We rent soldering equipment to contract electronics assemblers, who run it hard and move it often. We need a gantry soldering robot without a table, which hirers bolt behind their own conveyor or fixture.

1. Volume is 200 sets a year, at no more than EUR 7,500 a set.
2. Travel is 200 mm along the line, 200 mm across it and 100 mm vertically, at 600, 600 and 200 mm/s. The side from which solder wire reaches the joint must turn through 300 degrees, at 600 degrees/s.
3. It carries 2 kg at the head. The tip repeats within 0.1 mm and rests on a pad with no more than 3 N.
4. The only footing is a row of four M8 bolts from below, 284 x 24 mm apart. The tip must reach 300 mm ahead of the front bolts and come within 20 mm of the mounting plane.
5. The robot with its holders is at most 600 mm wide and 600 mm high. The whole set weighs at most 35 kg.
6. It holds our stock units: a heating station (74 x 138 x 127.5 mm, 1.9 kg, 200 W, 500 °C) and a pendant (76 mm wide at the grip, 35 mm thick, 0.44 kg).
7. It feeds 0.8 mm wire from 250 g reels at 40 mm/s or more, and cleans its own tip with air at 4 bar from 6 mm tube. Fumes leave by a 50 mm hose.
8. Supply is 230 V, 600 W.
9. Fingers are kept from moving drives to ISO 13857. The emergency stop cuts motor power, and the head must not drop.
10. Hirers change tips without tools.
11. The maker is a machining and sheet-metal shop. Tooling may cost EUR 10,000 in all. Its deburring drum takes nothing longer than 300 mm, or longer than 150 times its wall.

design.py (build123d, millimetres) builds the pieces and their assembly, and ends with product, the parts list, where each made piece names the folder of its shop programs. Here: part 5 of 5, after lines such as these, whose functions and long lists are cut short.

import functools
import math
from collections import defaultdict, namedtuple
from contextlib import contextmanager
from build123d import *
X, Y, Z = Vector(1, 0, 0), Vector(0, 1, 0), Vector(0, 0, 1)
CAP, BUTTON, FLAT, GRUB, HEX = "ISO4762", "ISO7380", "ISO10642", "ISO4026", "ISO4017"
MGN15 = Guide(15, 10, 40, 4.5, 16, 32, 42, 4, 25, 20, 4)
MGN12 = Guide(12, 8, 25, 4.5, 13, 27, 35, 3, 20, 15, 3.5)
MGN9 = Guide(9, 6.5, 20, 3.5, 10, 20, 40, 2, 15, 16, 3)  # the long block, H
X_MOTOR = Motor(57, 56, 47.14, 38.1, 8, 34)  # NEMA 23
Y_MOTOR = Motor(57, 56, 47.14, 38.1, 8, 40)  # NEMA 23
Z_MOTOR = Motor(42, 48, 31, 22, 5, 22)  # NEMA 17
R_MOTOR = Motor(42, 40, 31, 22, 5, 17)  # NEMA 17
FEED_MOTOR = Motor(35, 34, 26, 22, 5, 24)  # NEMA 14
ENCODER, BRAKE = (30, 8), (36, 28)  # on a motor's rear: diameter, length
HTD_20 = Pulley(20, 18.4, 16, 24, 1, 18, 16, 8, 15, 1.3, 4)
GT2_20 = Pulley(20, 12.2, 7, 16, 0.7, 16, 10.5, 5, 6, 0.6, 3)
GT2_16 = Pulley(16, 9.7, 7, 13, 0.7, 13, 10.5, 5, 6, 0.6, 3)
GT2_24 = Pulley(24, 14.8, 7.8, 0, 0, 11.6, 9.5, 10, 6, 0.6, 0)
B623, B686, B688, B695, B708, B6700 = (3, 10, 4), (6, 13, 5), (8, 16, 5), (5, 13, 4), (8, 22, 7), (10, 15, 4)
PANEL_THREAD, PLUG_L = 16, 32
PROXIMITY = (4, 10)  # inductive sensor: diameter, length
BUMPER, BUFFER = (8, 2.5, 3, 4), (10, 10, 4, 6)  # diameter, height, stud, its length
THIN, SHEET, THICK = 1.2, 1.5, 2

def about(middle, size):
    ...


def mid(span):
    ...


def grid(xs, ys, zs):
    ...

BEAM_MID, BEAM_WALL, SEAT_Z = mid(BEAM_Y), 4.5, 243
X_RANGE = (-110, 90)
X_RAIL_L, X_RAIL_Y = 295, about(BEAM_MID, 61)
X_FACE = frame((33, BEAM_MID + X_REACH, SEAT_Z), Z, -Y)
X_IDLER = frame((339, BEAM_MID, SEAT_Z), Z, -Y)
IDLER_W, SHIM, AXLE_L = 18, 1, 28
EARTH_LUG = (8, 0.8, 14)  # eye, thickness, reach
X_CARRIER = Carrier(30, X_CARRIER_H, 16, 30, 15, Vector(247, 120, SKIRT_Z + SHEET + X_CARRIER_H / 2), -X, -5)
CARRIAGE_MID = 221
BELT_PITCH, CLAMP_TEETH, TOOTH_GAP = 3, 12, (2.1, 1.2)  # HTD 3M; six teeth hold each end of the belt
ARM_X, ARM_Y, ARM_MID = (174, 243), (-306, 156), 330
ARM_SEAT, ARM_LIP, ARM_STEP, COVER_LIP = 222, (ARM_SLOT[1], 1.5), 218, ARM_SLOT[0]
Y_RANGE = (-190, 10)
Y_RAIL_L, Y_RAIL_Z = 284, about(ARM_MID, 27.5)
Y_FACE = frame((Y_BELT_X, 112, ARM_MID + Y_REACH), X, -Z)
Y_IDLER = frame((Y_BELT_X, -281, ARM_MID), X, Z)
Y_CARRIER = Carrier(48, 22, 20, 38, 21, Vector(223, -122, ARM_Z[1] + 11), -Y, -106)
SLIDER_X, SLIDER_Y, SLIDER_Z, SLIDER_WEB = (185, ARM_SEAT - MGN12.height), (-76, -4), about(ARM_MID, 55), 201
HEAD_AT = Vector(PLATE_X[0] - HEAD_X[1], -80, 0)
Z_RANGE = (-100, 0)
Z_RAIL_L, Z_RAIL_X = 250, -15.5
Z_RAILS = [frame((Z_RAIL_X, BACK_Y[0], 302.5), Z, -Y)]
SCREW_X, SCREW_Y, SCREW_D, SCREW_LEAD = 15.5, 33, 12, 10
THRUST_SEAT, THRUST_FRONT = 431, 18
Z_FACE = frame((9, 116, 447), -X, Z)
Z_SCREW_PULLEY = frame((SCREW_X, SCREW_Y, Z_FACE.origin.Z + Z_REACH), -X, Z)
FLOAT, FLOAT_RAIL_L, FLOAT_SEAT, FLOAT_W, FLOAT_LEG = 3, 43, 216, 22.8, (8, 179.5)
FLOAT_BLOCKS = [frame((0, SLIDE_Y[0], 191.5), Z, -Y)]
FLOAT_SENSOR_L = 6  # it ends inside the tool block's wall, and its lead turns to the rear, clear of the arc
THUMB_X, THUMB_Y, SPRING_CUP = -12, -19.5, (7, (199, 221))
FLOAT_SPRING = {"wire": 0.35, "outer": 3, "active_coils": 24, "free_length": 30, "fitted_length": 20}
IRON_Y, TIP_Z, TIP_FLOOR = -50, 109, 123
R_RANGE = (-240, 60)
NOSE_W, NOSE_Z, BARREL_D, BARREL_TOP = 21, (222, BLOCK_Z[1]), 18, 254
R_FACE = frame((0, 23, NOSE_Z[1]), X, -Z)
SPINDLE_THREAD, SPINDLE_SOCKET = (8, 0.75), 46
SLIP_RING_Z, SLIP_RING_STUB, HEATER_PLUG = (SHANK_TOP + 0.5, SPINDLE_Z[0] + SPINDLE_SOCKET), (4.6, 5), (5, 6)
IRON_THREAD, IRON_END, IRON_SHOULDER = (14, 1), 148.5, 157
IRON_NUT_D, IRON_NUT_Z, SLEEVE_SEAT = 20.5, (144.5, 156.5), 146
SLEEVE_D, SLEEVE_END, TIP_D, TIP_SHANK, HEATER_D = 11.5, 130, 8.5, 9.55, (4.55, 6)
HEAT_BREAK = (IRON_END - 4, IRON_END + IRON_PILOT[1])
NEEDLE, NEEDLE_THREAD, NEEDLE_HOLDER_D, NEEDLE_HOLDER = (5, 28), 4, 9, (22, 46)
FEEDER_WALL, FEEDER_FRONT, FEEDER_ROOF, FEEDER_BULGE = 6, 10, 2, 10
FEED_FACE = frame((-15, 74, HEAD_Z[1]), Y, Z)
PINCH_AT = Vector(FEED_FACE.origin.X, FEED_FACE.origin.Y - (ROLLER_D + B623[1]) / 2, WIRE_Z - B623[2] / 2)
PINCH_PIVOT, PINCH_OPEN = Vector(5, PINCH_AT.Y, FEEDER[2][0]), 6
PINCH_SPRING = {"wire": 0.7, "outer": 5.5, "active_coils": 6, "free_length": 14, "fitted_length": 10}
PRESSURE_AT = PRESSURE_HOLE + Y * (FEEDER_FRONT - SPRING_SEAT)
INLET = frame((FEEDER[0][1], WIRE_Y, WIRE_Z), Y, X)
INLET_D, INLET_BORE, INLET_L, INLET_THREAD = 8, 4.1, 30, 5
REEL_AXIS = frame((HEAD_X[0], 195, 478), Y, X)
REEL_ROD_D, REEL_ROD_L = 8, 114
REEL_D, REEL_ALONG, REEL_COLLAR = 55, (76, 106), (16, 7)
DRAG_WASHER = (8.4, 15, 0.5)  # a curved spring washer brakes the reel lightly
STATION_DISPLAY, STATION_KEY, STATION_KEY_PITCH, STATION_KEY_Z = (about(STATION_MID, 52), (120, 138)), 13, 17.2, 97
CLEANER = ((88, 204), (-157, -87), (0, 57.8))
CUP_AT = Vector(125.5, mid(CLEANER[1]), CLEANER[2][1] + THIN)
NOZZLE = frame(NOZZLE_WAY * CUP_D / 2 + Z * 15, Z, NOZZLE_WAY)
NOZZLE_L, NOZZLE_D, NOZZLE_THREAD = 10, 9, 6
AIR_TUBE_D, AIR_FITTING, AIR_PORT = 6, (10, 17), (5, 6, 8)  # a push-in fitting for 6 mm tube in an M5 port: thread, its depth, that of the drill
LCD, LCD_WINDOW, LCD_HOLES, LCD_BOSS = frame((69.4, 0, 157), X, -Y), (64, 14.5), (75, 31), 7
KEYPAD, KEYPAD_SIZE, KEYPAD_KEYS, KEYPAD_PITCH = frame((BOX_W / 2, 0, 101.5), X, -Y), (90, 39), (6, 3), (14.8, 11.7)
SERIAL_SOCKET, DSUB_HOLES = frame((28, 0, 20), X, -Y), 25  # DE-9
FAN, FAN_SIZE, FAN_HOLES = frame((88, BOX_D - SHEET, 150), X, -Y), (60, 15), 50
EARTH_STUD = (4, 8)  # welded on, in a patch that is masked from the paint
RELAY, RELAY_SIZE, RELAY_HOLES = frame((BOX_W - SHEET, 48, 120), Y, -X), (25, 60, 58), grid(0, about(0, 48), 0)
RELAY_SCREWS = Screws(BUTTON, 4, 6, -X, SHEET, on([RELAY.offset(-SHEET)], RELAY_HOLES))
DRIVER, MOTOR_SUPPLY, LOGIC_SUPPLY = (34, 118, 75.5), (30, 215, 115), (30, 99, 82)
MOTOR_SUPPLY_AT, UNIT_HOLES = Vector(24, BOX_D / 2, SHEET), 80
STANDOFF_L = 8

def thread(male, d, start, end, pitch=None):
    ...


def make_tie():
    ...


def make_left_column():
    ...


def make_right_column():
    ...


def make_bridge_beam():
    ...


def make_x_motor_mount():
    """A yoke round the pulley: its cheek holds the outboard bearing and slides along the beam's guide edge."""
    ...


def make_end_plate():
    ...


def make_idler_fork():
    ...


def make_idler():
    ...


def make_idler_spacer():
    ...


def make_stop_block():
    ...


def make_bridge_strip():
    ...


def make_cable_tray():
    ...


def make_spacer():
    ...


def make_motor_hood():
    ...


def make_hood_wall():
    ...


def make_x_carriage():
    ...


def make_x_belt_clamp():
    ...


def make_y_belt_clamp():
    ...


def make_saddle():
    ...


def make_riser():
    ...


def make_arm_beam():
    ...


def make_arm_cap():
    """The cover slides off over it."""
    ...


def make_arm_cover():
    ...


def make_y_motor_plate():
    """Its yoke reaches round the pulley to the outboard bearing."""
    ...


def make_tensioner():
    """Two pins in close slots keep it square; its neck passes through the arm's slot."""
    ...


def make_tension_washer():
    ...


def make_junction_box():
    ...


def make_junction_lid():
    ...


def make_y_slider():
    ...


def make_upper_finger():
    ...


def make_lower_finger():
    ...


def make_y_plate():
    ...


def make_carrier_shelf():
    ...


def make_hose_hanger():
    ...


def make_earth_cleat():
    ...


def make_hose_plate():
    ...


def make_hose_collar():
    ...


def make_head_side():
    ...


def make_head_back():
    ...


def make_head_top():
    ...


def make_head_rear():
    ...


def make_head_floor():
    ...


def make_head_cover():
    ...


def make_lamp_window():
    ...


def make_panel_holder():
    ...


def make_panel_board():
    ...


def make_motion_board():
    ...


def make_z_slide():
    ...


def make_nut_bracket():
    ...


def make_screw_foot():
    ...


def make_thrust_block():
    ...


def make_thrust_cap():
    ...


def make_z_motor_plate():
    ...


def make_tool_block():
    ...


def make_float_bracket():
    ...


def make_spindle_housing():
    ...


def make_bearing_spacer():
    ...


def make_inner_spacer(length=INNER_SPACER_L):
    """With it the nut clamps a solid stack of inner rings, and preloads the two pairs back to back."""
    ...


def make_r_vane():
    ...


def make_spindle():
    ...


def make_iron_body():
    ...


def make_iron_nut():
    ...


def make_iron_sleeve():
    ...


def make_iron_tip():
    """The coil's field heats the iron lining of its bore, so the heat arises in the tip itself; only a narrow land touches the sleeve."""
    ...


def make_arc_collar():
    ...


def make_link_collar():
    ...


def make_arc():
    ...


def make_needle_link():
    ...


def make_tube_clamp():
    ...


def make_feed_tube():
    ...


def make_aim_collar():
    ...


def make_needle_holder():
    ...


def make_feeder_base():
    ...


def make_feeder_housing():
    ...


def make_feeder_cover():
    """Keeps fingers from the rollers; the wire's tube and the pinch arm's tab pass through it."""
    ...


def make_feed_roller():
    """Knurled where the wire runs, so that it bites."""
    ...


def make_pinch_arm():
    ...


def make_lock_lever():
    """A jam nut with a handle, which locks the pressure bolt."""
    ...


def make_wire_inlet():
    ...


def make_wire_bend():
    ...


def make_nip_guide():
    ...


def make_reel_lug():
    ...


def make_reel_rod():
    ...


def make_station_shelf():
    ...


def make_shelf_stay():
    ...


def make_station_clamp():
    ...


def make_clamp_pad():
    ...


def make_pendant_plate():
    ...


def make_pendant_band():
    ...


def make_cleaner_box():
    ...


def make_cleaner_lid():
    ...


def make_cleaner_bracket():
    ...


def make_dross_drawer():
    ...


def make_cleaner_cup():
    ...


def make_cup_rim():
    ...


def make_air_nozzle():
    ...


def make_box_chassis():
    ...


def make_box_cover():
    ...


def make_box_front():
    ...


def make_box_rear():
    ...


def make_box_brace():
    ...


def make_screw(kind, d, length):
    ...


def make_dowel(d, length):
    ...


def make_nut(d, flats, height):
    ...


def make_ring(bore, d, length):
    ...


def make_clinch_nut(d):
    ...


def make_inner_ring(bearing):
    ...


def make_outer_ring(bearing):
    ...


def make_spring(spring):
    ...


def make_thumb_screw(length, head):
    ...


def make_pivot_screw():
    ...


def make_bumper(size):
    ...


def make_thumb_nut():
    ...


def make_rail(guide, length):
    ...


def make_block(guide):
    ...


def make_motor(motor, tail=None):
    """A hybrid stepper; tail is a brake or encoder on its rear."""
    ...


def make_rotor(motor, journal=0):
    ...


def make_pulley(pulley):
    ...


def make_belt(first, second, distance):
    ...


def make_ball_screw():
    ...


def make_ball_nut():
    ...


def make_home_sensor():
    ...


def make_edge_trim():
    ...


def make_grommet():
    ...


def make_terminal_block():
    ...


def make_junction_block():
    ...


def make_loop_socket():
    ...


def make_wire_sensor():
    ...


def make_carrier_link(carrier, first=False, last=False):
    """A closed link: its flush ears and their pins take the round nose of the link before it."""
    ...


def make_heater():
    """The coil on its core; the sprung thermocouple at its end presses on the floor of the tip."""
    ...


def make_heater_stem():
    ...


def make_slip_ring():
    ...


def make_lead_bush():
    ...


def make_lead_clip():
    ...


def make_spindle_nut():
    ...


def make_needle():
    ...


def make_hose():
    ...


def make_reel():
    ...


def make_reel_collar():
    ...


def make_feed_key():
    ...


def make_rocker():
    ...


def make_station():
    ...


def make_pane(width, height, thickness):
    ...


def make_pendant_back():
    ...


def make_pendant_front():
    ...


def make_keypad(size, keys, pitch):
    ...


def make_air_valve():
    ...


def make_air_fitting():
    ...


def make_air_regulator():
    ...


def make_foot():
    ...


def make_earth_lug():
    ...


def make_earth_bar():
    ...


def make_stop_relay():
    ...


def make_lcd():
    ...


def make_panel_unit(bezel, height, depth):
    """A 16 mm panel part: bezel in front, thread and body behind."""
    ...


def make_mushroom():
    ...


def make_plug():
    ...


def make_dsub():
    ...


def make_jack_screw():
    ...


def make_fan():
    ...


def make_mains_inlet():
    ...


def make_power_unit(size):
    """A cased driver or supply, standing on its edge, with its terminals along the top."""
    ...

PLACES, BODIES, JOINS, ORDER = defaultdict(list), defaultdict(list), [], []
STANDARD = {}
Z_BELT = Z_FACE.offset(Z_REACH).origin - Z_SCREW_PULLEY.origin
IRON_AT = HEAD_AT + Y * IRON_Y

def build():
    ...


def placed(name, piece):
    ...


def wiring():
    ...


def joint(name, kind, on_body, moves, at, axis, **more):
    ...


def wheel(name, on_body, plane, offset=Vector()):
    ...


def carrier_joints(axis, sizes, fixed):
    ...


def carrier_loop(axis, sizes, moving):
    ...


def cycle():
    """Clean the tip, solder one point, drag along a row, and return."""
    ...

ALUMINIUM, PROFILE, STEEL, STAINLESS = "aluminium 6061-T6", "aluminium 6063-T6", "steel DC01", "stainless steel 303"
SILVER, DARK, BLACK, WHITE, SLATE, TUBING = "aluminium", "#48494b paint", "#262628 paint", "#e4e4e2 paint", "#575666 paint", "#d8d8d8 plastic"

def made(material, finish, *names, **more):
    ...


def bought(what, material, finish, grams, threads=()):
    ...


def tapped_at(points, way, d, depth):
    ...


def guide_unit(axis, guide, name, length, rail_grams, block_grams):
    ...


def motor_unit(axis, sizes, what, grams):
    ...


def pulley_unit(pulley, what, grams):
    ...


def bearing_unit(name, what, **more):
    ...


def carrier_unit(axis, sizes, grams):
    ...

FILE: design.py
def pieces():
    station, pendant = "high-frequency soldering station 230 V 200 W, 50 to 500 C, with fuse and over-temperature cut-out", "teach pendant 24 V, RS-232"
    stop, start, connector = "emergency stop 16 mm, latching, 2 NC, 24 V 3 A", "push button 16 mm, 24 V 3 A", "keyed circular connector M16, 60 V, 3 to 24 ways"
    heater = "plug-in induction heater 48 V 200 W, with sprung thermocouple and ceramic collar"
    slip_ring = "capsule slip ring 12 mm, gold contacts, 2 x 5 A and 4 x 1 A, with keyed socket"
    panel_thread, unit_threads = [thread(True, PANEL_THREAD, (0, 0, 0), (0, 0, -10), 1)], tapped_at(grid(0, about(0, UNIT_HOLES), 0), Z, 3, 6)
    inlet = INLET.origin - make_feeder_housing.datum
    return {
        **made(PROFILE, SILVER, "Left column", "Right column"),
        **made(PROFILE, DARK, "Bridge beam", "Arm beam"),
        **made(ALUMINIUM, SILVER, "Tie", "X motor mount", "Idler fork", "Stop block", "Spacer", "X carriage", "X belt clamp", "Y belt clamp", "Riser", "Y motor plate", "Y slider",
               "Upper finger", "Lower finger", "Y plate", "Hose hanger", "Head back", "Head floor", "Z slide", "Nut bracket", "Screw foot", "Thrust block", "Thrust cap", "Z motor plate",
               "Tool block", "Float bracket", "Arc collar", "Link collar", "Arc", "Needle link", "Tube clamp", "Lock lever", "Pendant plate", "Cleaner bracket"),
        **made(ALUMINIUM, DARK, "End plate", "Hood wall", "Saddle", "Arm cap", "Tension washer", "Earth cleat"),
        **made("steel C45", DARK, "Tensioner"),
        **made(ALUMINIUM, BLACK, "Hose plate", "Hose collar", "Feeder base", "Cup rim"),
        **made(ALUMINIUM, "black anodised aluminium", "Pinch arm"),
        **made(ALUMINIUM, BLACK, "Feeder housing", threads=[thread(False, INLET_THREAD, inlet, inlet - X * FEEDER_WALL)]),
        **made(ALUMINIUM, SILVER, "Spindle housing", threads=tapped_at(grid(THUMB_X, THUMB_Y - IRON_Y, 0), Z, 3, NOSE_Z[1] - NOSE_Z[0])),
        **made(ALUMINIUM, SILVER, "Cleaner cup", threads=[thread(False, NOZZLE_THREAD, NOZZLE.origin, NOZZLE.offset(-5).origin)]),
        **made(ALUMINIUM, WHITE, "Head side", "Head top", "Head rear", "Reel lug"),
        **made("aluminium 5052-H32", SILVER, "Shelf stay"),
        **made(STEEL, DARK, "Bridge strip", "Cable tray", "Motor hood", "Arm cover", "Station shelf", "Station clamp", "Pendant band",
               "Box chassis", "Box cover", "Box front", "Box rear", "Box brace"),
        **made(STEEL, BLACK, "Junction box", "Junction lid", "Feeder cover"),
        **made(STEEL, "#7a1c1c paint", "Carrier shelf"),
        **made(STEEL, WHITE, "Head cover"),
        **made(STEEL, SLATE, "Cleaner box", "Cleaner lid"),
        **made("stainless steel 304", "stainless steel", "Dross drawer", "Feed tube", "Reel rod", "Float spring", "Pinch spring", "Wire bend", "Nip guide"),
        **made("stainless steel 430", "stainless steel", "R vane"),
        **made(STAINLESS, "stainless steel", "Idler spacer", "Bearing spacer", "Inner spacer", "Spindle", "Iron sleeve", "Needle holder", "Aim collar"),
        **made(STAINLESS, "stainless steel", "Iron body", threads=[thread(True, IRON_THREAD[0], (0, 0, 0), Z * (IRON_SHOULDER - 2 - IRON_END), IRON_THREAD[1])]),
        **made(STAINLESS, "stainless steel", "Iron nut", threads=[thread(False, IRON_THREAD[0], Z * (IRON_NUT_Z[1] - IRON_NUT_Z[0]), Z * (SLEEVE_SEAT + 2 - IRON_NUT_Z[0]), IRON_THREAD[1])]),
        **made(STAINLESS, "stainless steel", "Wire inlet", threads=[thread(True, INLET_THREAD, Z * -1.5, Z * -FEEDER_WALL)]),
        **made("brass C360", "brass", "Air nozzle", threads=[thread(True, NOZZLE_THREAD, Z * -1.5, Z * -7)]),
        **made("stainless steel 420", "stainless steel", "Feed roller"),
        **made("acetal (POM)", "black plastic", "Panel holder", "Clamp pad"),
        **made("acrylic", "#333335 plastic", "Lamp window"),
        **made("FR4", "green plastic", "Panel board", "Motion board"),
        **guide_unit("X", MGN15, "MGN15C", X_RAIL_L, 310, 59),
        **guide_unit("Y", MGN12, "MGN12C", Y_RAIL_L, 180, 34),
        **guide_unit("Z", MGN15, "MGN15C", Z_RAIL_L, 265, 59),
        **guide_unit("Float", MGN9, "MGN9H", FLOAT_RAIL_L, 16, 26),
        **motor_unit("X", X_MOTOR, "closed-loop stepper motor NEMA 23 x 56, 1.26 N m, 2.8 A, shaft 8 x 34, with flat 1000-line encoder", 740),
        **motor_unit("Y", Y_MOTOR, "closed-loop stepper motor NEMA 23 x 56, 1.26 N m, 2.8 A, shaft 8 x 40, with flat 1000-line encoder", 740),
        **motor_unit("Z", Z_MOTOR, "stepper motor NEMA 17 x 48, 0.52 N m, 1.7 A, with 24 V power-off brake", 500),
        **motor_unit("R", R_MOTOR, "stepper motor NEMA 17 x 40, 0.40 N m, 1.7 A", 280),
        **motor_unit("Feed", FEED_MOTOR, "stepper motor NEMA 14 x 34, 0.18 N m, 0.8 A", 170),
        "Belt pulley": pulley_unit(HTD_20, "timing pulley HTD 3M, 20 teeth, bore 8", 18),
        "Idler": bought("toothed idler pulley HTD 3M, 20 teeth, bore 13", "aluminium", SILVER, 7),
        "Z pulley": pulley_unit(GT2_20, "timing pulley GT2, 20 teeth, bore 5", 6),
        "R pulley": pulley_unit(GT2_16, "timing pulley GT2, 16 teeth, bore 5", 4),
        "Spindle pulley": bought("timing pulley GT2, 24 teeth, bore 10", "steel", "steel", 5),
        "X belt": bought("open toothed belt HTD 3M x 15, 672 long", "rubber", "black rubber", 25),
        "Y belt": bought("open toothed belt HTD 3M x 15, 846 long", "rubber", "black rubber", 31),
        "Z belt": bought("toothed belt 206-2GT x 6", "rubber", "black rubber", 2),
        "R belt": bought("toothed belt 186-2GT x 6", "rubber", "black rubber", 2),
        "Ball screw": bought("ball screw 12 x 10 with flanged nut", "steel", "steel", 135, [thread(True, 8, Z * (THRUST_SEAT + 2 * B708[2]), Z * (THRUST_SEAT + 2 * B708[2] + 6), SPINDLE_THREAD[1])]),
        "Ball nut": bought("ball screw 12 x 10 with flanged nut", "steel", "steel", 105),
        **bearing_unit("Idler bearing", "BEARING 695"),
        **bearing_unit("Foot bearing", "BEARING 686"),
        **bearing_unit("Outboard bearing", "BEARING 688"),
        **bearing_unit("Pinch bearing", "BEARING 623"),
        **bearing_unit("Thrust bearing", "angular-contact ball bearing 708A, 8 x 22 x 7", material="steel", finish="steel", grams=4),
        **bearing_unit("Spindle bearing", "thin ball bearing 6700ZZ, 10 x 15 x 4", material="steel", finish="steel", grams=1),
        **dict.fromkeys(("Spindle nut", "Screw nut"), bought("round lock nut M8 x 0.75", "steel", "stainless steel", 2, [thread(False, 8, (0, 0, 0), (0, 0, 4.5), SPINDLE_THREAD[1])])),
        "Idler shim": bought("shim ring 5 x 7 x 1", "steel", "steel", 0.2),
        "Thumb nut": bought("flat knurled thumb nut M3, 12 x 3", "stainless steel", "stainless steel", 2, tapped_at([Vector()], Z, 3, 3)),
        "Jam nut": {"bought": "ISO4032 M3"},
        "Drag washer": bought("curved spring washer with a single bow, 8.4 x 15, strip 0.15, 1.2 high when free", "spring steel", "blackened steel", 0.2),
        "Earth nut": {"bought": "ISO4032 M4"},
        "Earth stud": bought("weld stud M4 x 8", "steel", "copper", 1, [thread(True, EARTH_STUD[0], (0, 0, 0), Z * EARTH_STUD[1])]),
        "Lock washer": bought("serrated lock washer M4", "steel", "zinc steel", 0.2),
        "Earth lug": bought("crimped ring lug M4", "copper", "tin", 1),
        "Earth bar": bought("earth terminal bar, 6 screw terminals of 2.5 mm2", "brass", "brass", 30),
        "Grommet": bought("oval cable grommet 20 x 13", "rubber", "black rubber", 0.7),
        "Edge trim": bought("grommet strip for 1.2 mm sheet", "rubber", "black rubber", 1),
        "Standoff": {"bought": f"STANDOFF M3x{STANDOFF_L}"},
        "Rocker": {"bought": "SWITCH rocker", "finish": "#333335 plastic"},
        "Weld boss": bought("weld boss M2.5 x 7", "steel", "steel", 1, [thread(False, 2.5, (0, 0, 0), Z * LCD_BOSS)]),
        "Force screw": bought("knurled thumb screw M3 x 25", "stainless steel", "stainless steel", 5, [thread(True, 3, (0, 0, 0), Z * -25)]),
        "Reel screw": bought("knurled thumb screw M3 x 5", "stainless steel", "stainless steel", 2, [thread(True, 3, (0, 0, 0), Z * -5)]),
        "Pivot screw": bought("knurled shoulder screw 4 x 25, M3", "stainless steel", "stainless steel", 6, [thread(True, 3, (0, 0, 0), Z * -5)]),
        "Bumper": bought("polyurethane bumper 8 x 2.5 on an M3 stud", "rubber", "black rubber", 0.5, [thread(True, BUMPER[2], (0, 0, 0), Z * -BUMPER[3])]),
        "Buffer": bought("polyurethane buffer 10 x 10, 90 Shore A, on an M4 stud", "rubber", "black rubber", 2, [thread(True, BUFFER[2], (0, 0, 0), Z * -BUFFER[3])]),
        "Home sensor": bought("slotted photo sensor, 6 mm slot, 24 V, NPN", "plastic", "black plastic", 2),
        "Terminal block": bought("plug-in distribution block, 40 keyed ways, 60 V 6 A", "plastic", "green plastic", 22),
        "Junction block": bought("plug-in distribution block, 56 keyed ways, 60 V 6 A", "plastic", "green plastic", 35),
        "Loop socket": bought("keyed connector block with strain relief for flat cable, 16 ways, 60 V 3 A", "plastic", "black plastic", 6),
        "Slip ring": bought(slip_ring, "stainless steel", "stainless steel", 8),
        "Slip ring core": bought(slip_ring, "stainless steel", "stainless steel", 1),
        "Lead bush": bought("flanged polymer bush 4.2 x 5.5 x 4", "PTFE", TUBING, 0.2),
        "Lead clip": bought("screw-on clip for 4 mm cable", "PA6", TUBING, 0.6),
        **{name: bought(f"inductive sensor 4 mm, {length} long, range 1 mm on all metals, 24 V, NPN", "stainless steel", "stainless steel", grams)
           for name, length, grams in (("R sensor", PROXIMITY[1], 1), ("Float sensor", FLOAT_SENSOR_L, 0.6))},
        "Wire sensor": bought("solder wire sensor 24 V, NPN, with collet for 2 mm tube", "plastic", "black plastic", 3),
        **carrier_unit("X", X_CARRIER, 3),
        **carrier_unit("Y", Y_CARRIER, 9),
        "Iron tip": bought("high-frequency soldering tip, 1.2 mm point: copper, plated and lined with 0.3 mm of iron, chromed, end tinned", "copper", "chrome", 12),
        "Heater": bought(heater, "ceramic", "white plastic", 2),
        "Heat break": bought(heater, "ceramic", "white plastic", 1),
        "Heater stem": bought(heater, "stainless steel", "stainless steel", 3),
        "Needle": bought("solder wire needle, bore 1.0, M4 hub", "stainless steel", "stainless steel", 2, [thread(True, NEEDLE_THREAD, Z * NEEDLE_HOLDER[0], Z * NEEDLE[1])]),
        "Hose": bought("antistatic corrugated fume hose 50 mm", "PP", "#252527 plastic", 50),
        "Reel": bought("reel of 0.8 mm solder wire, 250 g", "plastic", "#2f8f4e plastic", 270),
        "Reel collar": bought("shaft collar 8 mm", "steel", "steel", 8, [thread(False, 3, (REEL_COLLAR[0] / 2, 0, REEL_COLLAR[1] / 2), (REEL_ROD_D / 2, 0, REEL_COLLAR[1] / 2))]),
        "Feed key": bought("tactile switch 6 x 6 with cap", "plastic", "#2a6670 plastic", 0.5),
        "Station": bought(station, "plastic", "#d2d2d0 plastic", 1900),
        "Station display": bought(station, "plastic", "#0a9be8 plastic", 5),
        "Station key": bought(station, "plastic", "#2a6068 plastic", 1),
        "Station switch": bought(station, "plastic", "#333335 plastic", 4),
        "Pendant back": bought(pendant, "ABS", "#c8692b plastic", 180),
        "Pendant front": bought(pendant, "ABS", "#c8692b plastic", 220),
        "Pendant keypad": bought(pendant, "plastic", "#333335 plastic", 15),
        "Pendant screen": bought(pendant, "plastic", "#1c2fa0 plastic", 25),
        "Air valve": bought("solenoid air valve 2/2, 24 V 3 W, 6 mm ports", "aluminium", SILVER, 95),
        "Air fitting": bought("push-in fitting M5 for 6 mm tube, with seal", "brass", "nickel", 5, [thread(True, AIR_PORT[0], (0, 0, 0), Z * -AIR_PORT[0])]),
        "Air regulator": bought("air regulator with water separator, 7 bar, 6 mm ports", "aluminium", SILVER, 160),
        "Foot": bought("rubber foot 27 x 10 with steel washer", "rubber", "#3c3c3e rubber", 7),
        "Display": bought("LCD module 16 x 2, I2C, 3.3 V", "plastic", "#7fae1e plastic", 35),
        "Keypad": bought("membrane keypad, 18 keys", "plastic", "#8d8e90 plastic", 8),
        "Stop switch": bought(stop, "plastic", "#d99a26 plastic", 14, panel_thread),
        "Stop mushroom": bought(stop, "plastic", "#dc2f2c plastic", 5),
        "Start switch": bought(start, "plastic", "#77787a plastic", 9, panel_thread),
        "Start cap": bought(start, "plastic", "#2fbf2f plastic", 1),
        "Buzzer": bought("panel buzzer 24 V", "plastic", "#3a3a3c plastic", 12, panel_thread),
        "Socket": bought(connector, "zinc", "nickel", 12, panel_thread),
        "Plug": bought(connector, "zinc", "nickel", 18),
        "Panel nut": bought("panel nut M16 x 1", "brass", "nickel", 3, [thread(False, PANEL_THREAD, (0, 0, 0), (0, 0, 3), 1)]),
        "Serial socket": bought("D-sub socket DE-9", "steel", "nickel", 8, tapped_at(grid(about(0, DSUB_HOLES), 0, -SHEET), -Z, 3, 4)),
        "Jack screw": bought("D-sub jack post M3", "brass", "nickel", 1, [thread(True, 3, (0, 0, 0), Z * -5)]),
        "Fan": bought("fan 60 x 15, 24 V 2 W", "plastic", "black plastic", 40, tapped_at(grid(about(0, FAN_HOLES), about(0, FAN_HOLES), 0), Z, 3, 8)),
        "Mains inlet": bought("mains inlet IEC C14 with T 4 A fuse and filter, 250 V 6 A", "plastic", "black plastic", 65),
        "Stop relay": bought("relay with forcibly guided contacts, coil 24 V 2 W, 2 NO 250 V 16 A, 1 NC", "plastic", "black plastic", 135, tapped_at(RELAY_HOLES, Z, RELAY_SCREWS.d, 6)),
        "Driver": bought("stepper driver 50 V 4.2 A", "aluminium", "black paint", 270, unit_threads),
        "Closed-loop driver": bought("closed-loop stepper driver 50 V 5 A", "aluminium", "black paint", 280, unit_threads),
        "Motor supply": bought("enclosed power supply 230 V to 36 V 5.9 A", "aluminium", SILVER, 660, unit_threads),
        "Logic supply": bought("enclosed power supply 230 V to 24 V 2.2 A", "aluminium", SILVER, 230, unit_threads),
        **STANDARD,
    }


if __name__ == "__main__":
    build()
    assembly = Compound(children=[
        *placed("Tie", make_tie()),  # Tie
        *placed("Left column", make_left_column()),  # Left column
        *placed("Right column", make_right_column()),  # Right column
        *placed("Bridge beam", make_bridge_beam()),  # Bridge beam
        *placed("X rail", make_rail(MGN15, X_RAIL_L)),  # X rail
        *placed("X block", make_block(MGN15)),  # X block
        *placed("X motor", make_motor(X_MOTOR, ENCODER)),  # X motor
        *placed("X rotor", make_rotor(X_MOTOR, B688[2] + 1)),  # X rotor
        *placed("Outboard bearing inner", make_inner_ring(B688)),  # Outboard bearing inner
        *placed("Outboard bearing outer", make_outer_ring(B688)),  # Outboard bearing outer
        *placed("Belt pulley", make_pulley(HTD_20)),  # Belt pulley
        *placed("X motor mount", make_x_motor_mount()),  # X motor mount
        *placed("Idler fork", make_idler_fork()),  # Idler fork
        *placed("Idler", make_idler()),  # Idler
        *placed("Idler bearing inner", make_inner_ring(B695)),  # Idler bearing inner
        *placed("Idler bearing outer", make_outer_ring(B695)),  # Idler bearing outer
        *placed("Idler spacer", make_idler_spacer()),  # Idler spacer
        *placed("Idler shim", make_ring(5.1, 7, SHIM)),  # Idler shim
        *placed("End plate", make_end_plate()),  # End plate
        *placed("Bumper", make_bumper(BUMPER)),  # Bumper
        *placed("Buffer", make_bumper(BUFFER)),  # Buffer
        *placed("Socket", make_panel_unit(19, 2, 12)),  # Socket
        *placed("Plug", make_plug()),  # Plug
        *placed("Panel nut", make_nut(PANEL_THREAD, 19, 3)),  # Panel nut
        *placed("X belt clamp", make_x_belt_clamp()),  # X belt clamp
        *placed("X belt", make_belt(HTD_20, HTD_20, X_IDLER.origin.X - X_FACE.origin.X)),  # X belt
        *placed("Stop block", make_stop_block()),  # Stop block
        *placed("Home sensor", make_home_sensor()),  # Home sensor
        *placed("X carriage", make_x_carriage()),  # X carriage
        *placed("Bridge strip", make_bridge_strip()),  # Bridge strip
        *placed("Lock washer", make_ring(4.3, *EARTH_LUG[:2])),  # Lock washer
        *placed("Earth lug", make_earth_lug()),  # Earth lug
        *placed("Spacer", make_spacer()),  # Spacer
        *placed("Cable tray", make_cable_tray()),  # Cable tray
        *placed("X carrier tail", make_carrier_link(X_CARRIER, first=True)),  # X carrier tail
        *placed("X carrier link", make_carrier_link(X_CARRIER)),  # X carrier link
        *placed("X carrier head", make_carrier_link(X_CARRIER, last=True)),  # X carrier head
        *placed("Motor hood", make_motor_hood()),  # Motor hood
        *placed("Hood wall", make_hood_wall()),  # Hood wall
        *placed("Saddle", make_saddle()),  # Saddle
        *placed("Riser", make_riser()),  # Riser
        *placed("Arm beam", make_arm_beam()),  # Arm beam
        *placed("Y rail", make_rail(MGN12, Y_RAIL_L)),  # Y rail
        *placed("Y block", make_block(MGN12)),  # Y block
        *placed("Y slider", make_y_slider()),  # Y slider
        *placed("Arm cap", make_arm_cap()),  # Arm cap
        *placed("Y motor", make_motor(Y_MOTOR, ENCODER)),  # Y motor
        *placed("Y rotor", make_rotor(Y_MOTOR, B688[2] + 1)),  # Y rotor
        *placed("Y motor plate", make_y_motor_plate()),  # Y motor plate
        *placed("Tensioner", make_tensioner()),  # Tensioner
        *placed("Tension washer", make_tension_washer()),  # Tension washer
        *placed("Y belt", make_belt(HTD_20, HTD_20, Y_FACE.origin.Y - Y_IDLER.origin.Y)),  # Y belt
        *placed("Y belt clamp", make_y_belt_clamp()),  # Y belt clamp
        *placed("Upper finger", make_upper_finger()),  # Upper finger
        *placed("Lower finger", make_lower_finger()),  # Lower finger
        *placed("Y plate", make_y_plate()),  # Y plate
        *placed("Arm cover", make_arm_cover()),  # Arm cover
        *placed("Head back", make_head_back()),  # Head back
        *placed("Z rail", make_rail(MGN15, Z_RAIL_L)),  # Z rail
        *placed("Z block", make_block(MGN15)),  # Z block
        *placed("Z slide", make_z_slide()),  # Z slide
        *placed("Float rail", make_rail(MGN9, FLOAT_RAIL_L)),  # Float rail
        *placed("Float block", make_block(MGN9)),  # Float block
        *placed("Spindle housing", make_spindle_housing()),  # Spindle housing
        *placed("Spindle bearing inner", make_inner_ring(B6700)),  # Spindle bearing inner
        *placed("Spindle bearing outer", make_outer_ring(B6700)),  # Spindle bearing outer
        *placed("Bearing spacer", make_bearing_spacer()),  # Bearing spacer
        *placed("Inner spacer", make_inner_spacer()),  # Inner spacer
        *placed("Spindle", make_spindle()),  # Spindle
        *placed("R vane", make_r_vane()),  # R vane
        *placed("Lead bush", make_lead_bush()),  # Lead bush
        *placed("Slip ring", make_slip_ring()),  # Slip ring
        *placed("Slip ring core", make_dowel(SLIP_RING_STUB[0], 2 * SLIP_RING_STUB[1])),  # Slip ring core
        *placed("Lead clip", make_lead_clip()),  # Lead clip
        *placed("Spindle pulley", make_pulley(GT2_24)),  # Spindle pulley
        *placed("Spindle nut", make_spindle_nut()),  # Spindle nut
        *placed("R motor", make_motor(R_MOTOR)),  # R motor
        *placed("R rotor", make_rotor(R_MOTOR)),  # R rotor
        *placed("R pulley", make_pulley(GT2_16)),  # R pulley
        *placed("R belt", make_belt(GT2_16, GT2_24, R_FACE.origin.Y - IRON_Y)),  # R belt
        *placed("R sensor", make_dowel(*PROXIMITY)),  # R sensor
        *placed("Float sensor", make_dowel(PROXIMITY[0], FLOAT_SENSOR_L)),  # Float sensor
        *placed("Float bracket", make_float_bracket()),  # Float bracket
        *placed("Tool block", make_tool_block()),  # Tool block
        *placed("Float spring", make_spring(FLOAT_SPRING)),  # Float spring
        *placed("Thumb nut", make_thumb_nut()),  # Thumb nut
        *placed("Jam nut", make_nut(3, 5.5, 2.4)),  # Jam nut
        *placed("Force screw", make_thumb_screw(25, 10)),  # Force screw
        *placed("Ball screw", make_ball_screw()),  # Ball screw
        *placed("Ball nut", make_ball_nut()),  # Ball nut
        *placed("Nut bracket", make_nut_bracket()),  # Nut bracket
        *placed("Foot bearing inner", make_inner_ring(B686)),  # Foot bearing inner
        *placed("Foot bearing outer", make_outer_ring(B686)),  # Foot bearing outer
        *placed("Screw foot", make_screw_foot()),  # Screw foot
        *placed("Thrust block", make_thrust_block()),  # Thrust block
        *placed("Thrust bearing inner", make_inner_ring(B708)),  # Thrust bearing inner
        *placed("Thrust bearing outer", make_outer_ring(B708)),  # Thrust bearing outer
        *placed("Screw nut", make_spindle_nut()),  # Screw nut
        *placed("Thrust cap", make_thrust_cap()),  # Thrust cap
        *placed("Z pulley", make_pulley(GT2_20)),  # Z pulley
        *placed("Terminal block", make_terminal_block()),  # Terminal block
        *placed("Loop socket", make_loop_socket()),  # Loop socket
        *placed("Head side", make_head_side()),  # Head side
        *placed("Z motor", make_motor(Z_MOTOR, BRAKE)),  # Z motor
        *placed("Z rotor", make_rotor(Z_MOTOR)),  # Z rotor
        *placed("Z motor plate", make_z_motor_plate()),  # Z motor plate
        *placed("Z belt", make_belt(GT2_20, GT2_20, Z_BELT.length)),  # Z belt
        *placed("Head floor", make_head_floor()),  # Head floor
        *placed("Head rear", make_head_rear()),  # Head rear
        *placed("Reel lug", make_reel_lug()),  # Reel lug
        *placed("Head top", make_head_top()),  # Head top
        *placed("Panel holder", make_panel_holder()),  # Panel holder
        *placed("Panel board", make_panel_board()),  # Panel board
        *placed("Feed key", make_feed_key()),  # Feed key
        *placed("Head cover", make_head_cover()),  # Head cover
        *placed("Lamp window", make_lamp_window()),  # Lamp window
        *placed("Rocker", make_rocker()),  # Rocker
        *placed("Feeder base", make_feeder_base()),  # Feeder base
        *placed("Feed motor", make_motor(FEED_MOTOR)),  # Feed motor
        *placed("Feed rotor", make_rotor(FEED_MOTOR)),  # Feed rotor
        *placed("Feed roller", make_feed_roller()),  # Feed roller
        *placed("Wire sensor", make_wire_sensor()),  # Wire sensor
        *placed("Pinch arm", make_pinch_arm()),  # Pinch arm
        *placed("Pinch bearing inner", make_inner_ring(B623)),  # Pinch bearing inner
        *placed("Pinch bearing outer", make_outer_ring(B623)),  # Pinch bearing outer
        *placed("Feeder housing", make_feeder_housing()),  # Feeder housing
        *placed("Feeder cover", make_feeder_cover()),  # Feeder cover
        *placed("Pivot screw", make_pivot_screw()),  # Pivot screw
        *placed("Pinch spring", make_spring(PINCH_SPRING)),  # Pinch spring
        *placed("Lock lever", make_lock_lever()),  # Lock lever
        *placed("Wire inlet", make_wire_inlet()),  # Wire inlet
        *placed("Wire bend", make_wire_bend()),  # Wire bend
        *placed("Nip guide", make_nip_guide()),  # Nip guide
        *placed("Carrier shelf", make_carrier_shelf()),  # Carrier shelf
        *placed("Grommet", make_grommet()),  # Grommet
        *placed("Y carrier tail", make_carrier_link(Y_CARRIER, first=True)),  # Y carrier tail
        *placed("Y carrier link", make_carrier_link(Y_CARRIER)),  # Y carrier link
        *placed("Y carrier head", make_carrier_link(Y_CARRIER, last=True)),  # Y carrier head
        *placed("Junction box", make_junction_box()),  # Junction box
        *placed("Edge trim", make_edge_trim()),  # Edge trim
        *placed("Junction block", make_junction_block()),  # Junction block
        *placed("Junction lid", make_junction_lid()),  # Junction lid
        *placed("Hose hanger", make_hose_hanger()),  # Hose hanger
        *placed("Hose plate", make_hose_plate()),  # Hose plate
        *placed("Hose collar", make_hose_collar()),  # Hose collar
        *placed("Earth cleat", make_earth_cleat()),  # Earth cleat
        *placed("Hose", make_hose()),  # Hose
        *placed("Reel rod", make_reel_rod()),  # Reel rod
        *placed("Reel screw", make_thumb_screw(5, 5)),  # Reel screw
        *placed("Reel collar", make_reel_collar()),  # Reel collar
        *placed("Reel", make_reel()),  # Reel
        *placed("Drag washer", make_ring(*DRAG_WASHER)),  # Drag washer
        *placed("Arc collar", make_arc_collar()),  # Arc collar
        *placed("Link collar", make_link_collar()),  # Link collar
        *placed("Iron body", make_iron_body()),  # Iron body
        *placed("Heater", make_heater()),  # Heater
        *placed("Heat break", make_dowel(TIP_SHANK, HEAT_BREAK[1] - HEAT_BREAK[0])),  # Heat break
        *placed("Heater stem", make_heater_stem()),  # Heater stem
        *placed("Iron tip", make_iron_tip()),  # Iron tip
        *placed("Iron sleeve", make_iron_sleeve()),  # Iron sleeve
        *placed("Iron nut", make_iron_nut()),  # Iron nut
        *placed("Arc", make_arc()),  # Arc
        *placed("Feed tube", make_feed_tube()),  # Feed tube
        *placed("Needle holder", make_needle_holder()),  # Needle holder
        *placed("Needle", make_needle()),  # Needle
        *placed("Tube clamp", make_tube_clamp()),  # Tube clamp
        *placed("Aim collar", make_aim_collar()),  # Aim collar
        *placed("Needle link", make_needle_link()),  # Needle link
        *placed("Shelf stay", make_shelf_stay()),  # Shelf stay
        *placed("Station shelf", make_station_shelf()),  # Station shelf
        *placed("Station", make_station()),  # Station
        *placed("Station display", make_pane(*[b - a for a, b in STATION_DISPLAY], 1.2)),  # Station display
        *placed("Station switch", make_rocker()),  # Station switch
        *placed("Station key", make_pane(STATION_KEY, STATION_KEY, 3)),  # Station key
        *placed("Station clamp", make_station_clamp()),  # Station clamp
        *placed("Clamp pad", make_clamp_pad()),  # Clamp pad
        *placed("Pendant band", make_pendant_band()),  # Pendant band
        *placed("Pendant plate", make_pendant_plate()),  # Pendant plate
        *placed("Pendant back", make_pendant_back()),  # Pendant back
        *placed("Pendant front", make_pendant_front()),  # Pendant front
        *placed("Pendant keypad", make_keypad((56, 96), (4, 8), (13, 11.5))),  # Pendant keypad
        *placed("Pendant screen", make_pane(68, 50, 0.8)),  # Pendant screen
        *placed("Air valve", make_air_valve()),  # Air valve
        *placed("Air regulator", make_air_regulator()),  # Air regulator
        *placed("Cleaner bracket", make_cleaner_bracket()),  # Cleaner bracket
        *placed("Cleaner box", make_cleaner_box()),  # Cleaner box
        *placed("Cleaner lid", make_cleaner_lid()),  # Cleaner lid
        *placed("Cleaner cup", make_cleaner_cup()),  # Cleaner cup
        *placed("Air nozzle", make_air_nozzle()),  # Air nozzle
        *placed("Air fitting", make_air_fitting()),  # Air fitting
        *placed("Cup rim", make_cup_rim()),  # Cup rim
        *placed("Dross drawer", make_dross_drawer()),  # Dross drawer
        *placed("Box chassis", make_box_chassis()),  # Box chassis
        *placed("Earth stud", make_dowel(*EARTH_STUD)),  # Earth stud
        *placed("Earth nut", make_nut(4, 7, 3.2)),  # Earth nut
        *placed("Stop relay", make_stop_relay()),  # Stop relay
        *placed("Standoff", make_ring(3, 4.2, STANDOFF_L)),  # Standoff
        *placed("Motion board", make_motion_board()),  # Motion board
        *placed("Logic supply", make_power_unit(LOGIC_SUPPLY)),  # Logic supply
        *placed("Driver", make_power_unit(DRIVER)),  # Driver
        *placed("Closed-loop driver", make_power_unit(DRIVER)),  # Closed-loop driver
        *placed("Motor supply", make_power_unit(MOTOR_SUPPLY)),  # Motor supply
        *placed("Box front", make_box_front()),  # Box front
        *placed("Weld boss", make_ring(2.5, 5, LCD_BOSS)),  # Weld boss
        *placed("Display", make_lcd()),  # Display
        *placed("Keypad", make_keypad(KEYPAD_SIZE, KEYPAD_KEYS, KEYPAD_PITCH)),  # Keypad
        *placed("Stop switch", make_panel_unit(40, 1, 28)),  # Stop switch
        *placed("Stop mushroom", make_mushroom()),  # Stop mushroom
        *placed("Start switch", make_panel_unit(19, 5, 22)),  # Start switch
        *placed("Start cap", make_dowel(16, 2.5)),  # Start cap
        *placed("Serial socket", make_dsub()),  # Serial socket
        *placed("Jack screw", make_jack_screw()),  # Jack screw
        *placed("Box rear", make_box_rear()),  # Box rear
        *placed("Earth bar", make_earth_bar()),  # Earth bar
        *placed("Fan", make_fan()),  # Fan
        *placed("Mains inlet", make_mains_inlet()),  # Mains inlet
        *placed("Foot", make_foot()),  # Foot
        *placed("Box cover", make_box_cover()),  # Box cover
        *placed("Box brace", make_box_brace()),  # Box brace
        *placed("Buzzer", make_panel_unit(25, 16, 18)),  # Buzzer
        *placed("Button screw M2.5x5", make_screw(BUTTON, 2.5, 5)),  # Button screw M2.5x5
        *placed("Button screw M2.5x6", make_screw(BUTTON, 2.5, 6)),  # Button screw M2.5x6
        *placed("Button screw M2.5x8", make_screw(BUTTON, 2.5, 8)),  # Button screw M2.5x8
        *placed("Button screw M3x5", make_screw(BUTTON, 3, 5)),  # Button screw M3x5
        *placed("Button screw M3x6", make_screw(BUTTON, 3, 6)),  # Button screw M3x6
        *placed("Button screw M3x8", make_screw(BUTTON, 3, 8)),  # Button screw M3x8
        *placed("Button screw M4x10", make_screw(BUTTON, 4, 10)),  # Button screw M4x10
        *placed("Button screw M4x25", make_screw(BUTTON, 4, 25)),  # Button screw M4x25
        *placed("Button screw M4x6", make_screw(BUTTON, 4, 6)),  # Button screw M4x6
        *placed("Button screw M4x8", make_screw(BUTTON, 4, 8)),  # Button screw M4x8
        *placed("Cap screw M3x10", make_screw(CAP, 3, 10)),  # Cap screw M3x10
        *placed("Cap screw M3x12", make_screw(CAP, 3, 12)),  # Cap screw M3x12
        *placed("Cap screw M3x16", make_screw(CAP, 3, 16)),  # Cap screw M3x16
        *placed("Cap screw M3x20", make_screw(CAP, 3, 20)),  # Cap screw M3x20
        *placed("Cap screw M3x25", make_screw(CAP, 3, 25)),  # Cap screw M3x25
        *placed("Cap screw M3x6", make_screw(CAP, 3, 6)),  # Cap screw M3x6
        *placed("Cap screw M3x8", make_screw(CAP, 3, 8)),  # Cap screw M3x8
        *placed("Cap screw M4x10", make_screw(CAP, 4, 10)),  # Cap screw M4x10
        *placed("Cap screw M4x12", make_screw(CAP, 4, 12)),  # Cap screw M4x12
        *placed("Cap screw M4x16", make_screw(CAP, 4, 16)),  # Cap screw M4x16
        *placed("Cap screw M4x20", make_screw(CAP, 4, 20)),  # Cap screw M4x20
        *placed("Cap screw M5x12", make_screw(CAP, 5, 12)),  # Cap screw M5x12
        *placed("Cap screw M5x16", make_screw(CAP, 5, 16)),  # Cap screw M5x16
        *placed("Cap screw M5x20", make_screw(CAP, 5, 20)),  # Cap screw M5x20
        *placed("Cap screw M5x25", make_screw(CAP, 5, 25)),  # Cap screw M5x25
        *placed("Cap screw M6x16", make_screw(CAP, 6, 16)),  # Cap screw M6x16
        *placed("Cap screw M6x20", make_screw(CAP, 6, 20)),  # Cap screw M6x20
        *placed("Clinch nut M2.5", make_clinch_nut(2.5)),  # Clinch nut M2.5
        *placed("Clinch nut M3", make_clinch_nut(3)),  # Clinch nut M3
        *placed("Clinch nut M4", make_clinch_nut(4)),  # Clinch nut M4
        *placed("Dowel 2.5x30", make_dowel(2.5, 30)),  # Dowel 2.5x30
        *placed("Dowel 4x12", make_dowel(4, 12)),  # Dowel 4x12
        *placed("Dowel 4x16", make_dowel(4, 16)),  # Dowel 4x16
        *placed("Dowel 4x24", make_dowel(4, 24)),  # Dowel 4x24
        *placed("Dowel 5x28", make_dowel(5, 28)),  # Dowel 5x28
        *placed("Flat screw M2.5x8", make_screw(FLAT, 2.5, 8)),  # Flat screw M2.5x8
        *placed("Flat screw M3x12", make_screw(FLAT, 3, 12)),  # Flat screw M3x12
        *placed("Flat screw M3x16", make_screw(FLAT, 3, 16)),  # Flat screw M3x16
        *placed("Flat screw M4x12", make_screw(FLAT, 4, 12)),  # Flat screw M4x12
        *placed("Flat screw M4x25", make_screw(FLAT, 4, 25)),  # Flat screw M4x25

        *placed("Flat screw M5x16", make_screw(FLAT, 5, 16)),  # Flat screw M5x16
        *placed("Flat screw M6x20", make_screw(FLAT, 6, 20)),  # Flat screw M6x20
        *placed("Hex bolt M8x16", make_screw(HEX, 8, 16)),  # Hex bolt M8x16
        *placed("Hex bolt M8x25", make_screw(HEX, 8, 25)),  # Hex bolt M8x25
        *placed("Set screw M3x3", make_screw(GRUB, 3, 3)),  # Set screw M3x3
        *placed("Set screw M3x4", make_screw(GRUB, 3, 4)),  # Set screw M3x4
        *placed("Set screw M4x5", make_screw(GRUB, 4, 5)),  # Set screw M4x5
        *placed("Set screw M5x10", make_screw(GRUB, 5, 10)),  # Set screw M5x10
        *placed("Set screw M5x5", make_screw(GRUB, 5, 5)),  # Set screw M5x5
    ])

    belt_ratio = 360 / (BELT_PITCH * HTD_20.teeth)  # degrees of the pulley for each millimetre
    # Homing takes Z up and R to the vane's edge. X creeps to its right buffer, so that the hose is clear of the cleaner; then Y goes back, and X left, to their sensors.
    # The robot parks over the cleaner's cup, from where Y is free to run out.
    # Soft limits keep iron and hose off the cleaner, and R within -226 to 43 until Z is 30 down and the arc passes under the head.
    clear_of_cleaner = {"Y": -170}
    float_spring = HEAD_AT + Vector(THUMB_X, THUMB_Y, NOSE_Z[0])
    product = {
        "name": "Tableless gantry soldering robot",
        "yearly": 200,
        "pieces": pieces(),
        "bodies": BODIES,
        "joins": JOINS,
        "joints": [
            joint("X", "slide", "frame", "X carriage", (CARRIAGE_MID, BEAM_MID, SEAT_Z + MGN15.rail_h), X, range=X_RANGE),
            joint("Y", "slide", "X carriage", "head", (ARM_SEAT - MGN12.rail_h, mid(SLIDER_Y), ARM_MID), Y, range=Y_RANGE),
            joint("Z", "slide", "head", "Z slide", HEAD_AT + Z_RAILS[0].offset(MGN15.rail_h).origin, Z, range=Z_RANGE, after=clear_of_cleaner),
            joint("float", "slide", "Z slide", "float", HEAD_AT + FLOAT_BLOCKS[0].offset(MGN9.rail_h).origin, Z, range=(0, FLOAT), holds_by="load"),
            joint("R", "hinge", "float", "spindle", IRON_AT + Z * mid((NOSE_Z[1], BARREL_TOP)), Z, range=R_RANGE, after={"Z": -50, **clear_of_cleaner}),
            joint("feed", "hinge", "head", "Feed rotor", HEAD_AT + FEED_FACE.origin, Z),
            wheel("X rotor", "frame", X_FACE),
            wheel("X idler", "frame", X_IDLER),
            wheel("Y rotor", "X carriage", Y_FACE),
            wheel("Y idler", "X carriage", Y_IDLER),
            wheel("Z screw", "head", Z_SCREW_PULLEY, HEAD_AT),
            wheel("Z rotor", "head", Z_FACE, HEAD_AT),
            wheel("R rotor", "float", R_FACE, HEAD_AT),
            {**wheel("reel", "head", REEL_AXIS.offset(mid(REEL_ALONG)), HEAD_AT), "holds_by": ["Drag washer-1", "Reel-1"]},
            joint("pinch arm", "hinge", "head", "pinch arm", HEAD_AT + PINCH_PIVOT, Z, range=(0, PINCH_OPEN)),
            wheel("pinch roller", "pinch arm", Plane(PINCH_AT), HEAD_AT),
            joint("drawer", "slide", "frame", "drawer", (mid(CLEANER[0]), mid(CLEANER[1]), THIN), X, range=(0, 115), comes_out=True, lifts_off=True),
            *carrier_joints("X", X_CARRIER, "frame"),
            *carrier_joints("Y", Y_CARRIER, "X carriage"),
        ],
        "loops": [carrier_loop("X", X_CARRIER, "X carriage"), carrier_loop("Y", Y_CARRIER, "head")],
        "stops": [
            {"joint": "float", "at": 0, "between": ["Float bracket-1", "Tool block-1"]},
            {"joint": "float", "at": FLOAT, "between": ["Float bracket-1", "Set screw M5x10-1"]},
            {"joint": "pinch arm", "at": 0, "between": ["Pinch bearing outer-1", "Feed roller-1"]},
            {"joint": "pinch arm", "at": PINCH_OPEN, "between": ["Pinch arm-1", "Feeder housing-1"]},
        ],
        "couples": [
            {"follows": "X rotor", "drive": "X", "ratio": -belt_ratio, "between": ["Belt pulley-1", "X belt clamp-1"], "belt": "X belt-1"},
            {"follows": "X idler", "drive": "X rotor", "between": ["Idler-1", "Belt pulley-1"], "belt": "X belt-1"},
            {"follows": "Y rotor", "drive": "Y", "ratio": -belt_ratio, "between": ["Belt pulley-2", "Y belt clamp-1"], "belt": "Y belt-1"},
            {"follows": "Y idler", "drive": "Y rotor", "between": ["Idler-2", "Belt pulley-2"], "belt": "Y belt-1"},
            {"follows": "Z screw", "drive": "Z", "ratio": -360 / SCREW_LEAD, "between": ["Ball screw-1", "Ball nut-1"], "unit": True},
            {"follows": "Z rotor", "drive": "Z screw", "between": ["Z pulley-2", "Z pulley-1"], "belt": "Z belt-1"},
            {"follows": "R rotor", "drive": "R", "between": ["R pulley-1", "Spindle pulley-1"], "belt": "R belt-1"},
            {"follows": "pinch roller", "drive": "feed", "between": ["Pinch bearing outer-1", "Feed roller-1"], "friction": True},
        ],
        "springs": [
            {"copy": "Float spring-1", "from": ["Z slide", float_spring - Z * FLOAT_SPRING["fitted_length"]], "to": ["float", float_spring]},
            {"copy": "Pinch spring-1", "from": ["head", HEAD_AT + PRESSURE_AT], "to": ["pinch arm", HEAD_AT + PRESSURE_AT + Y * PINCH_SPRING["fitted_length"]]},
        ],
        "drives": [
            {"joint": "X", "by": ["X motor-1", "X rotor-1"], "rated": 60, "peak": 130, "speed": 600},
            {"joint": "Y", "by": ["Y motor-1", "Y rotor-1"], "rated": 60, "peak": 130, "speed": 600},
            {"joint": "Z", "by": ["Z motor-1", "Z rotor-1"], "rated": 120, "peak": 280, "speed": 200, "brake": True},
            {"joint": "R", "by": ["R motor-1", "R rotor-1"], "rated": 0.4, "peak": 0.6, "speed": 600},
            {"joint": "feed", "by": ["Feed motor-1", "Feed rotor-1"], "rated": 0.12, "peak": 0.18, "speed": 500},
        ],
        "tools": [{"on": "Iron tip-1", "at": IRON_AT + Z * TIP_Z, "payload_kg": 2}],
        # Supply rails
        #   230 V 2 A: inlet with its 4 A fuse, rocker switch, logic supply; through both contacts of the stop relay to the motor supply. The station has its own cord and fuse.
        #   Earth: inlet to its own stud on the rear panel; from the bar beside it, one terminal each for cover, motor supply, front, bridge, logic supply and chassis.
        #   36 V 5.9 A: motor supply, wired fast to five 50 V drivers, so that its capacitors and 14 V of headroom take the braking energy.
        #   24 V 2.2 A: logic supply, motion board with a 2 A fuse; there 5 V 0.5 A for the drivers' inputs and 3.3 V 0.3 A for processor, display and links.
        #   48 V 200 W, high frequency: station, shielded heater lead (2 x 0.34 mm2, thermocouple, tip earth), slip ring, plug-in heater.
        #   Air, 4 bar: regulator, valve, fitting, nozzle. The shop's air line and the two mains cords are left out
        # Harnesses from the control box to the bridge
        #   Gantry motors, 9 of 12 ways of 3 A: X and Y motors, 2.8 A, from Closed-loop driver-2 and -1; earth.
        #   Head motors, 14 ways of 3 A: Z and R motors, 1.7 A, from Driver-3 and -2; feed motor, 0.8 A, from Driver-1; Z brake, 0.2 A, from the board's brake plug.
        #   Encoders, 12 of 19 ways, shielded: X and Y encoders, six cores each, to their drivers.
        #   Signals, 15 of 24 ways, shielded, from the board's robot plug: 24 V, 0 V, four home sensors, float sensor, two wire sensors, two keys, rocker, three lamps.
        # Cables in the carriers, each 4 mm and plugged at the junction block; the last six go on to the head's terminal block
        #   Y motor 4 x 0.34 mm2. Y encoder and Y sensor 9 x 0.08, shielded; the sensor's cores branch off to the signal socket
        #   Z motor and brake 6 x 0.25. R motor 4 x 0.25. Feed motor 4 x 0.25. Head sensors 7 x 0.08 and panel 8 x 0.08, shielded. Heater lead.
        #   Two flat cables of 8 x 0.25 roll with Z: heater (doubled cores, shielded); R motor with R and float sensors.
        # In and from the control box
        #   Stop button: one contact breaks the brake and the stop relay's coil, the other the 5 V of all step and enable inputs.
        #   Sixteen filtered 24 V optocoupler inputs: ten from the signal harness, station ready, start, two driver alarms, the relay's mirror contact and the 36 V rail.
        #   An alarm, a lost rail or the float sensor halts all axes and drops the brake; a stuck relay or stop contact bars the next start.
        #   Outputs: stop relay, buzzer, brake, air valve, drivers' enable, station, three lamps. Fan: 24 V.
        "cables": wiring(),
        "order": ORDER,
        "show": cycle(),
        "stands": False,
        "mounted": ["Tie-1", "Foot-1", "Foot-2", "Foot-3", "Foot-4"],  # the tie is bolted to the bench; the control box only stands on it
        "spec": {"grams": 30500, "volts": 230, "watts": 512, "hot": {"Heater-1": 500, "Heater stem-1": 120, "Iron tip-1": 500},
                 "loads": [{"on": "Idler-1", "newtons": 290, "way": -X}, {"on": "Idler-2", "newtons": 290, "way": Y},
                           {"on": "Belt pulley-1", "newtons": 290, "way": X}, {"on": "Belt pulley-2", "newtons": 290, "way": -Y}, {"on": "Iron tip-1", "newtons": 120, "way": Z}],
                 "flows": [{"of": "air", "bar": 4, "in": CUP_AT + NOZZLE.offset(NOZZLE_L - 1).origin, "out": CUP_AT + NOZZLE.offset(-11).origin, "bore": 2}]},
    }
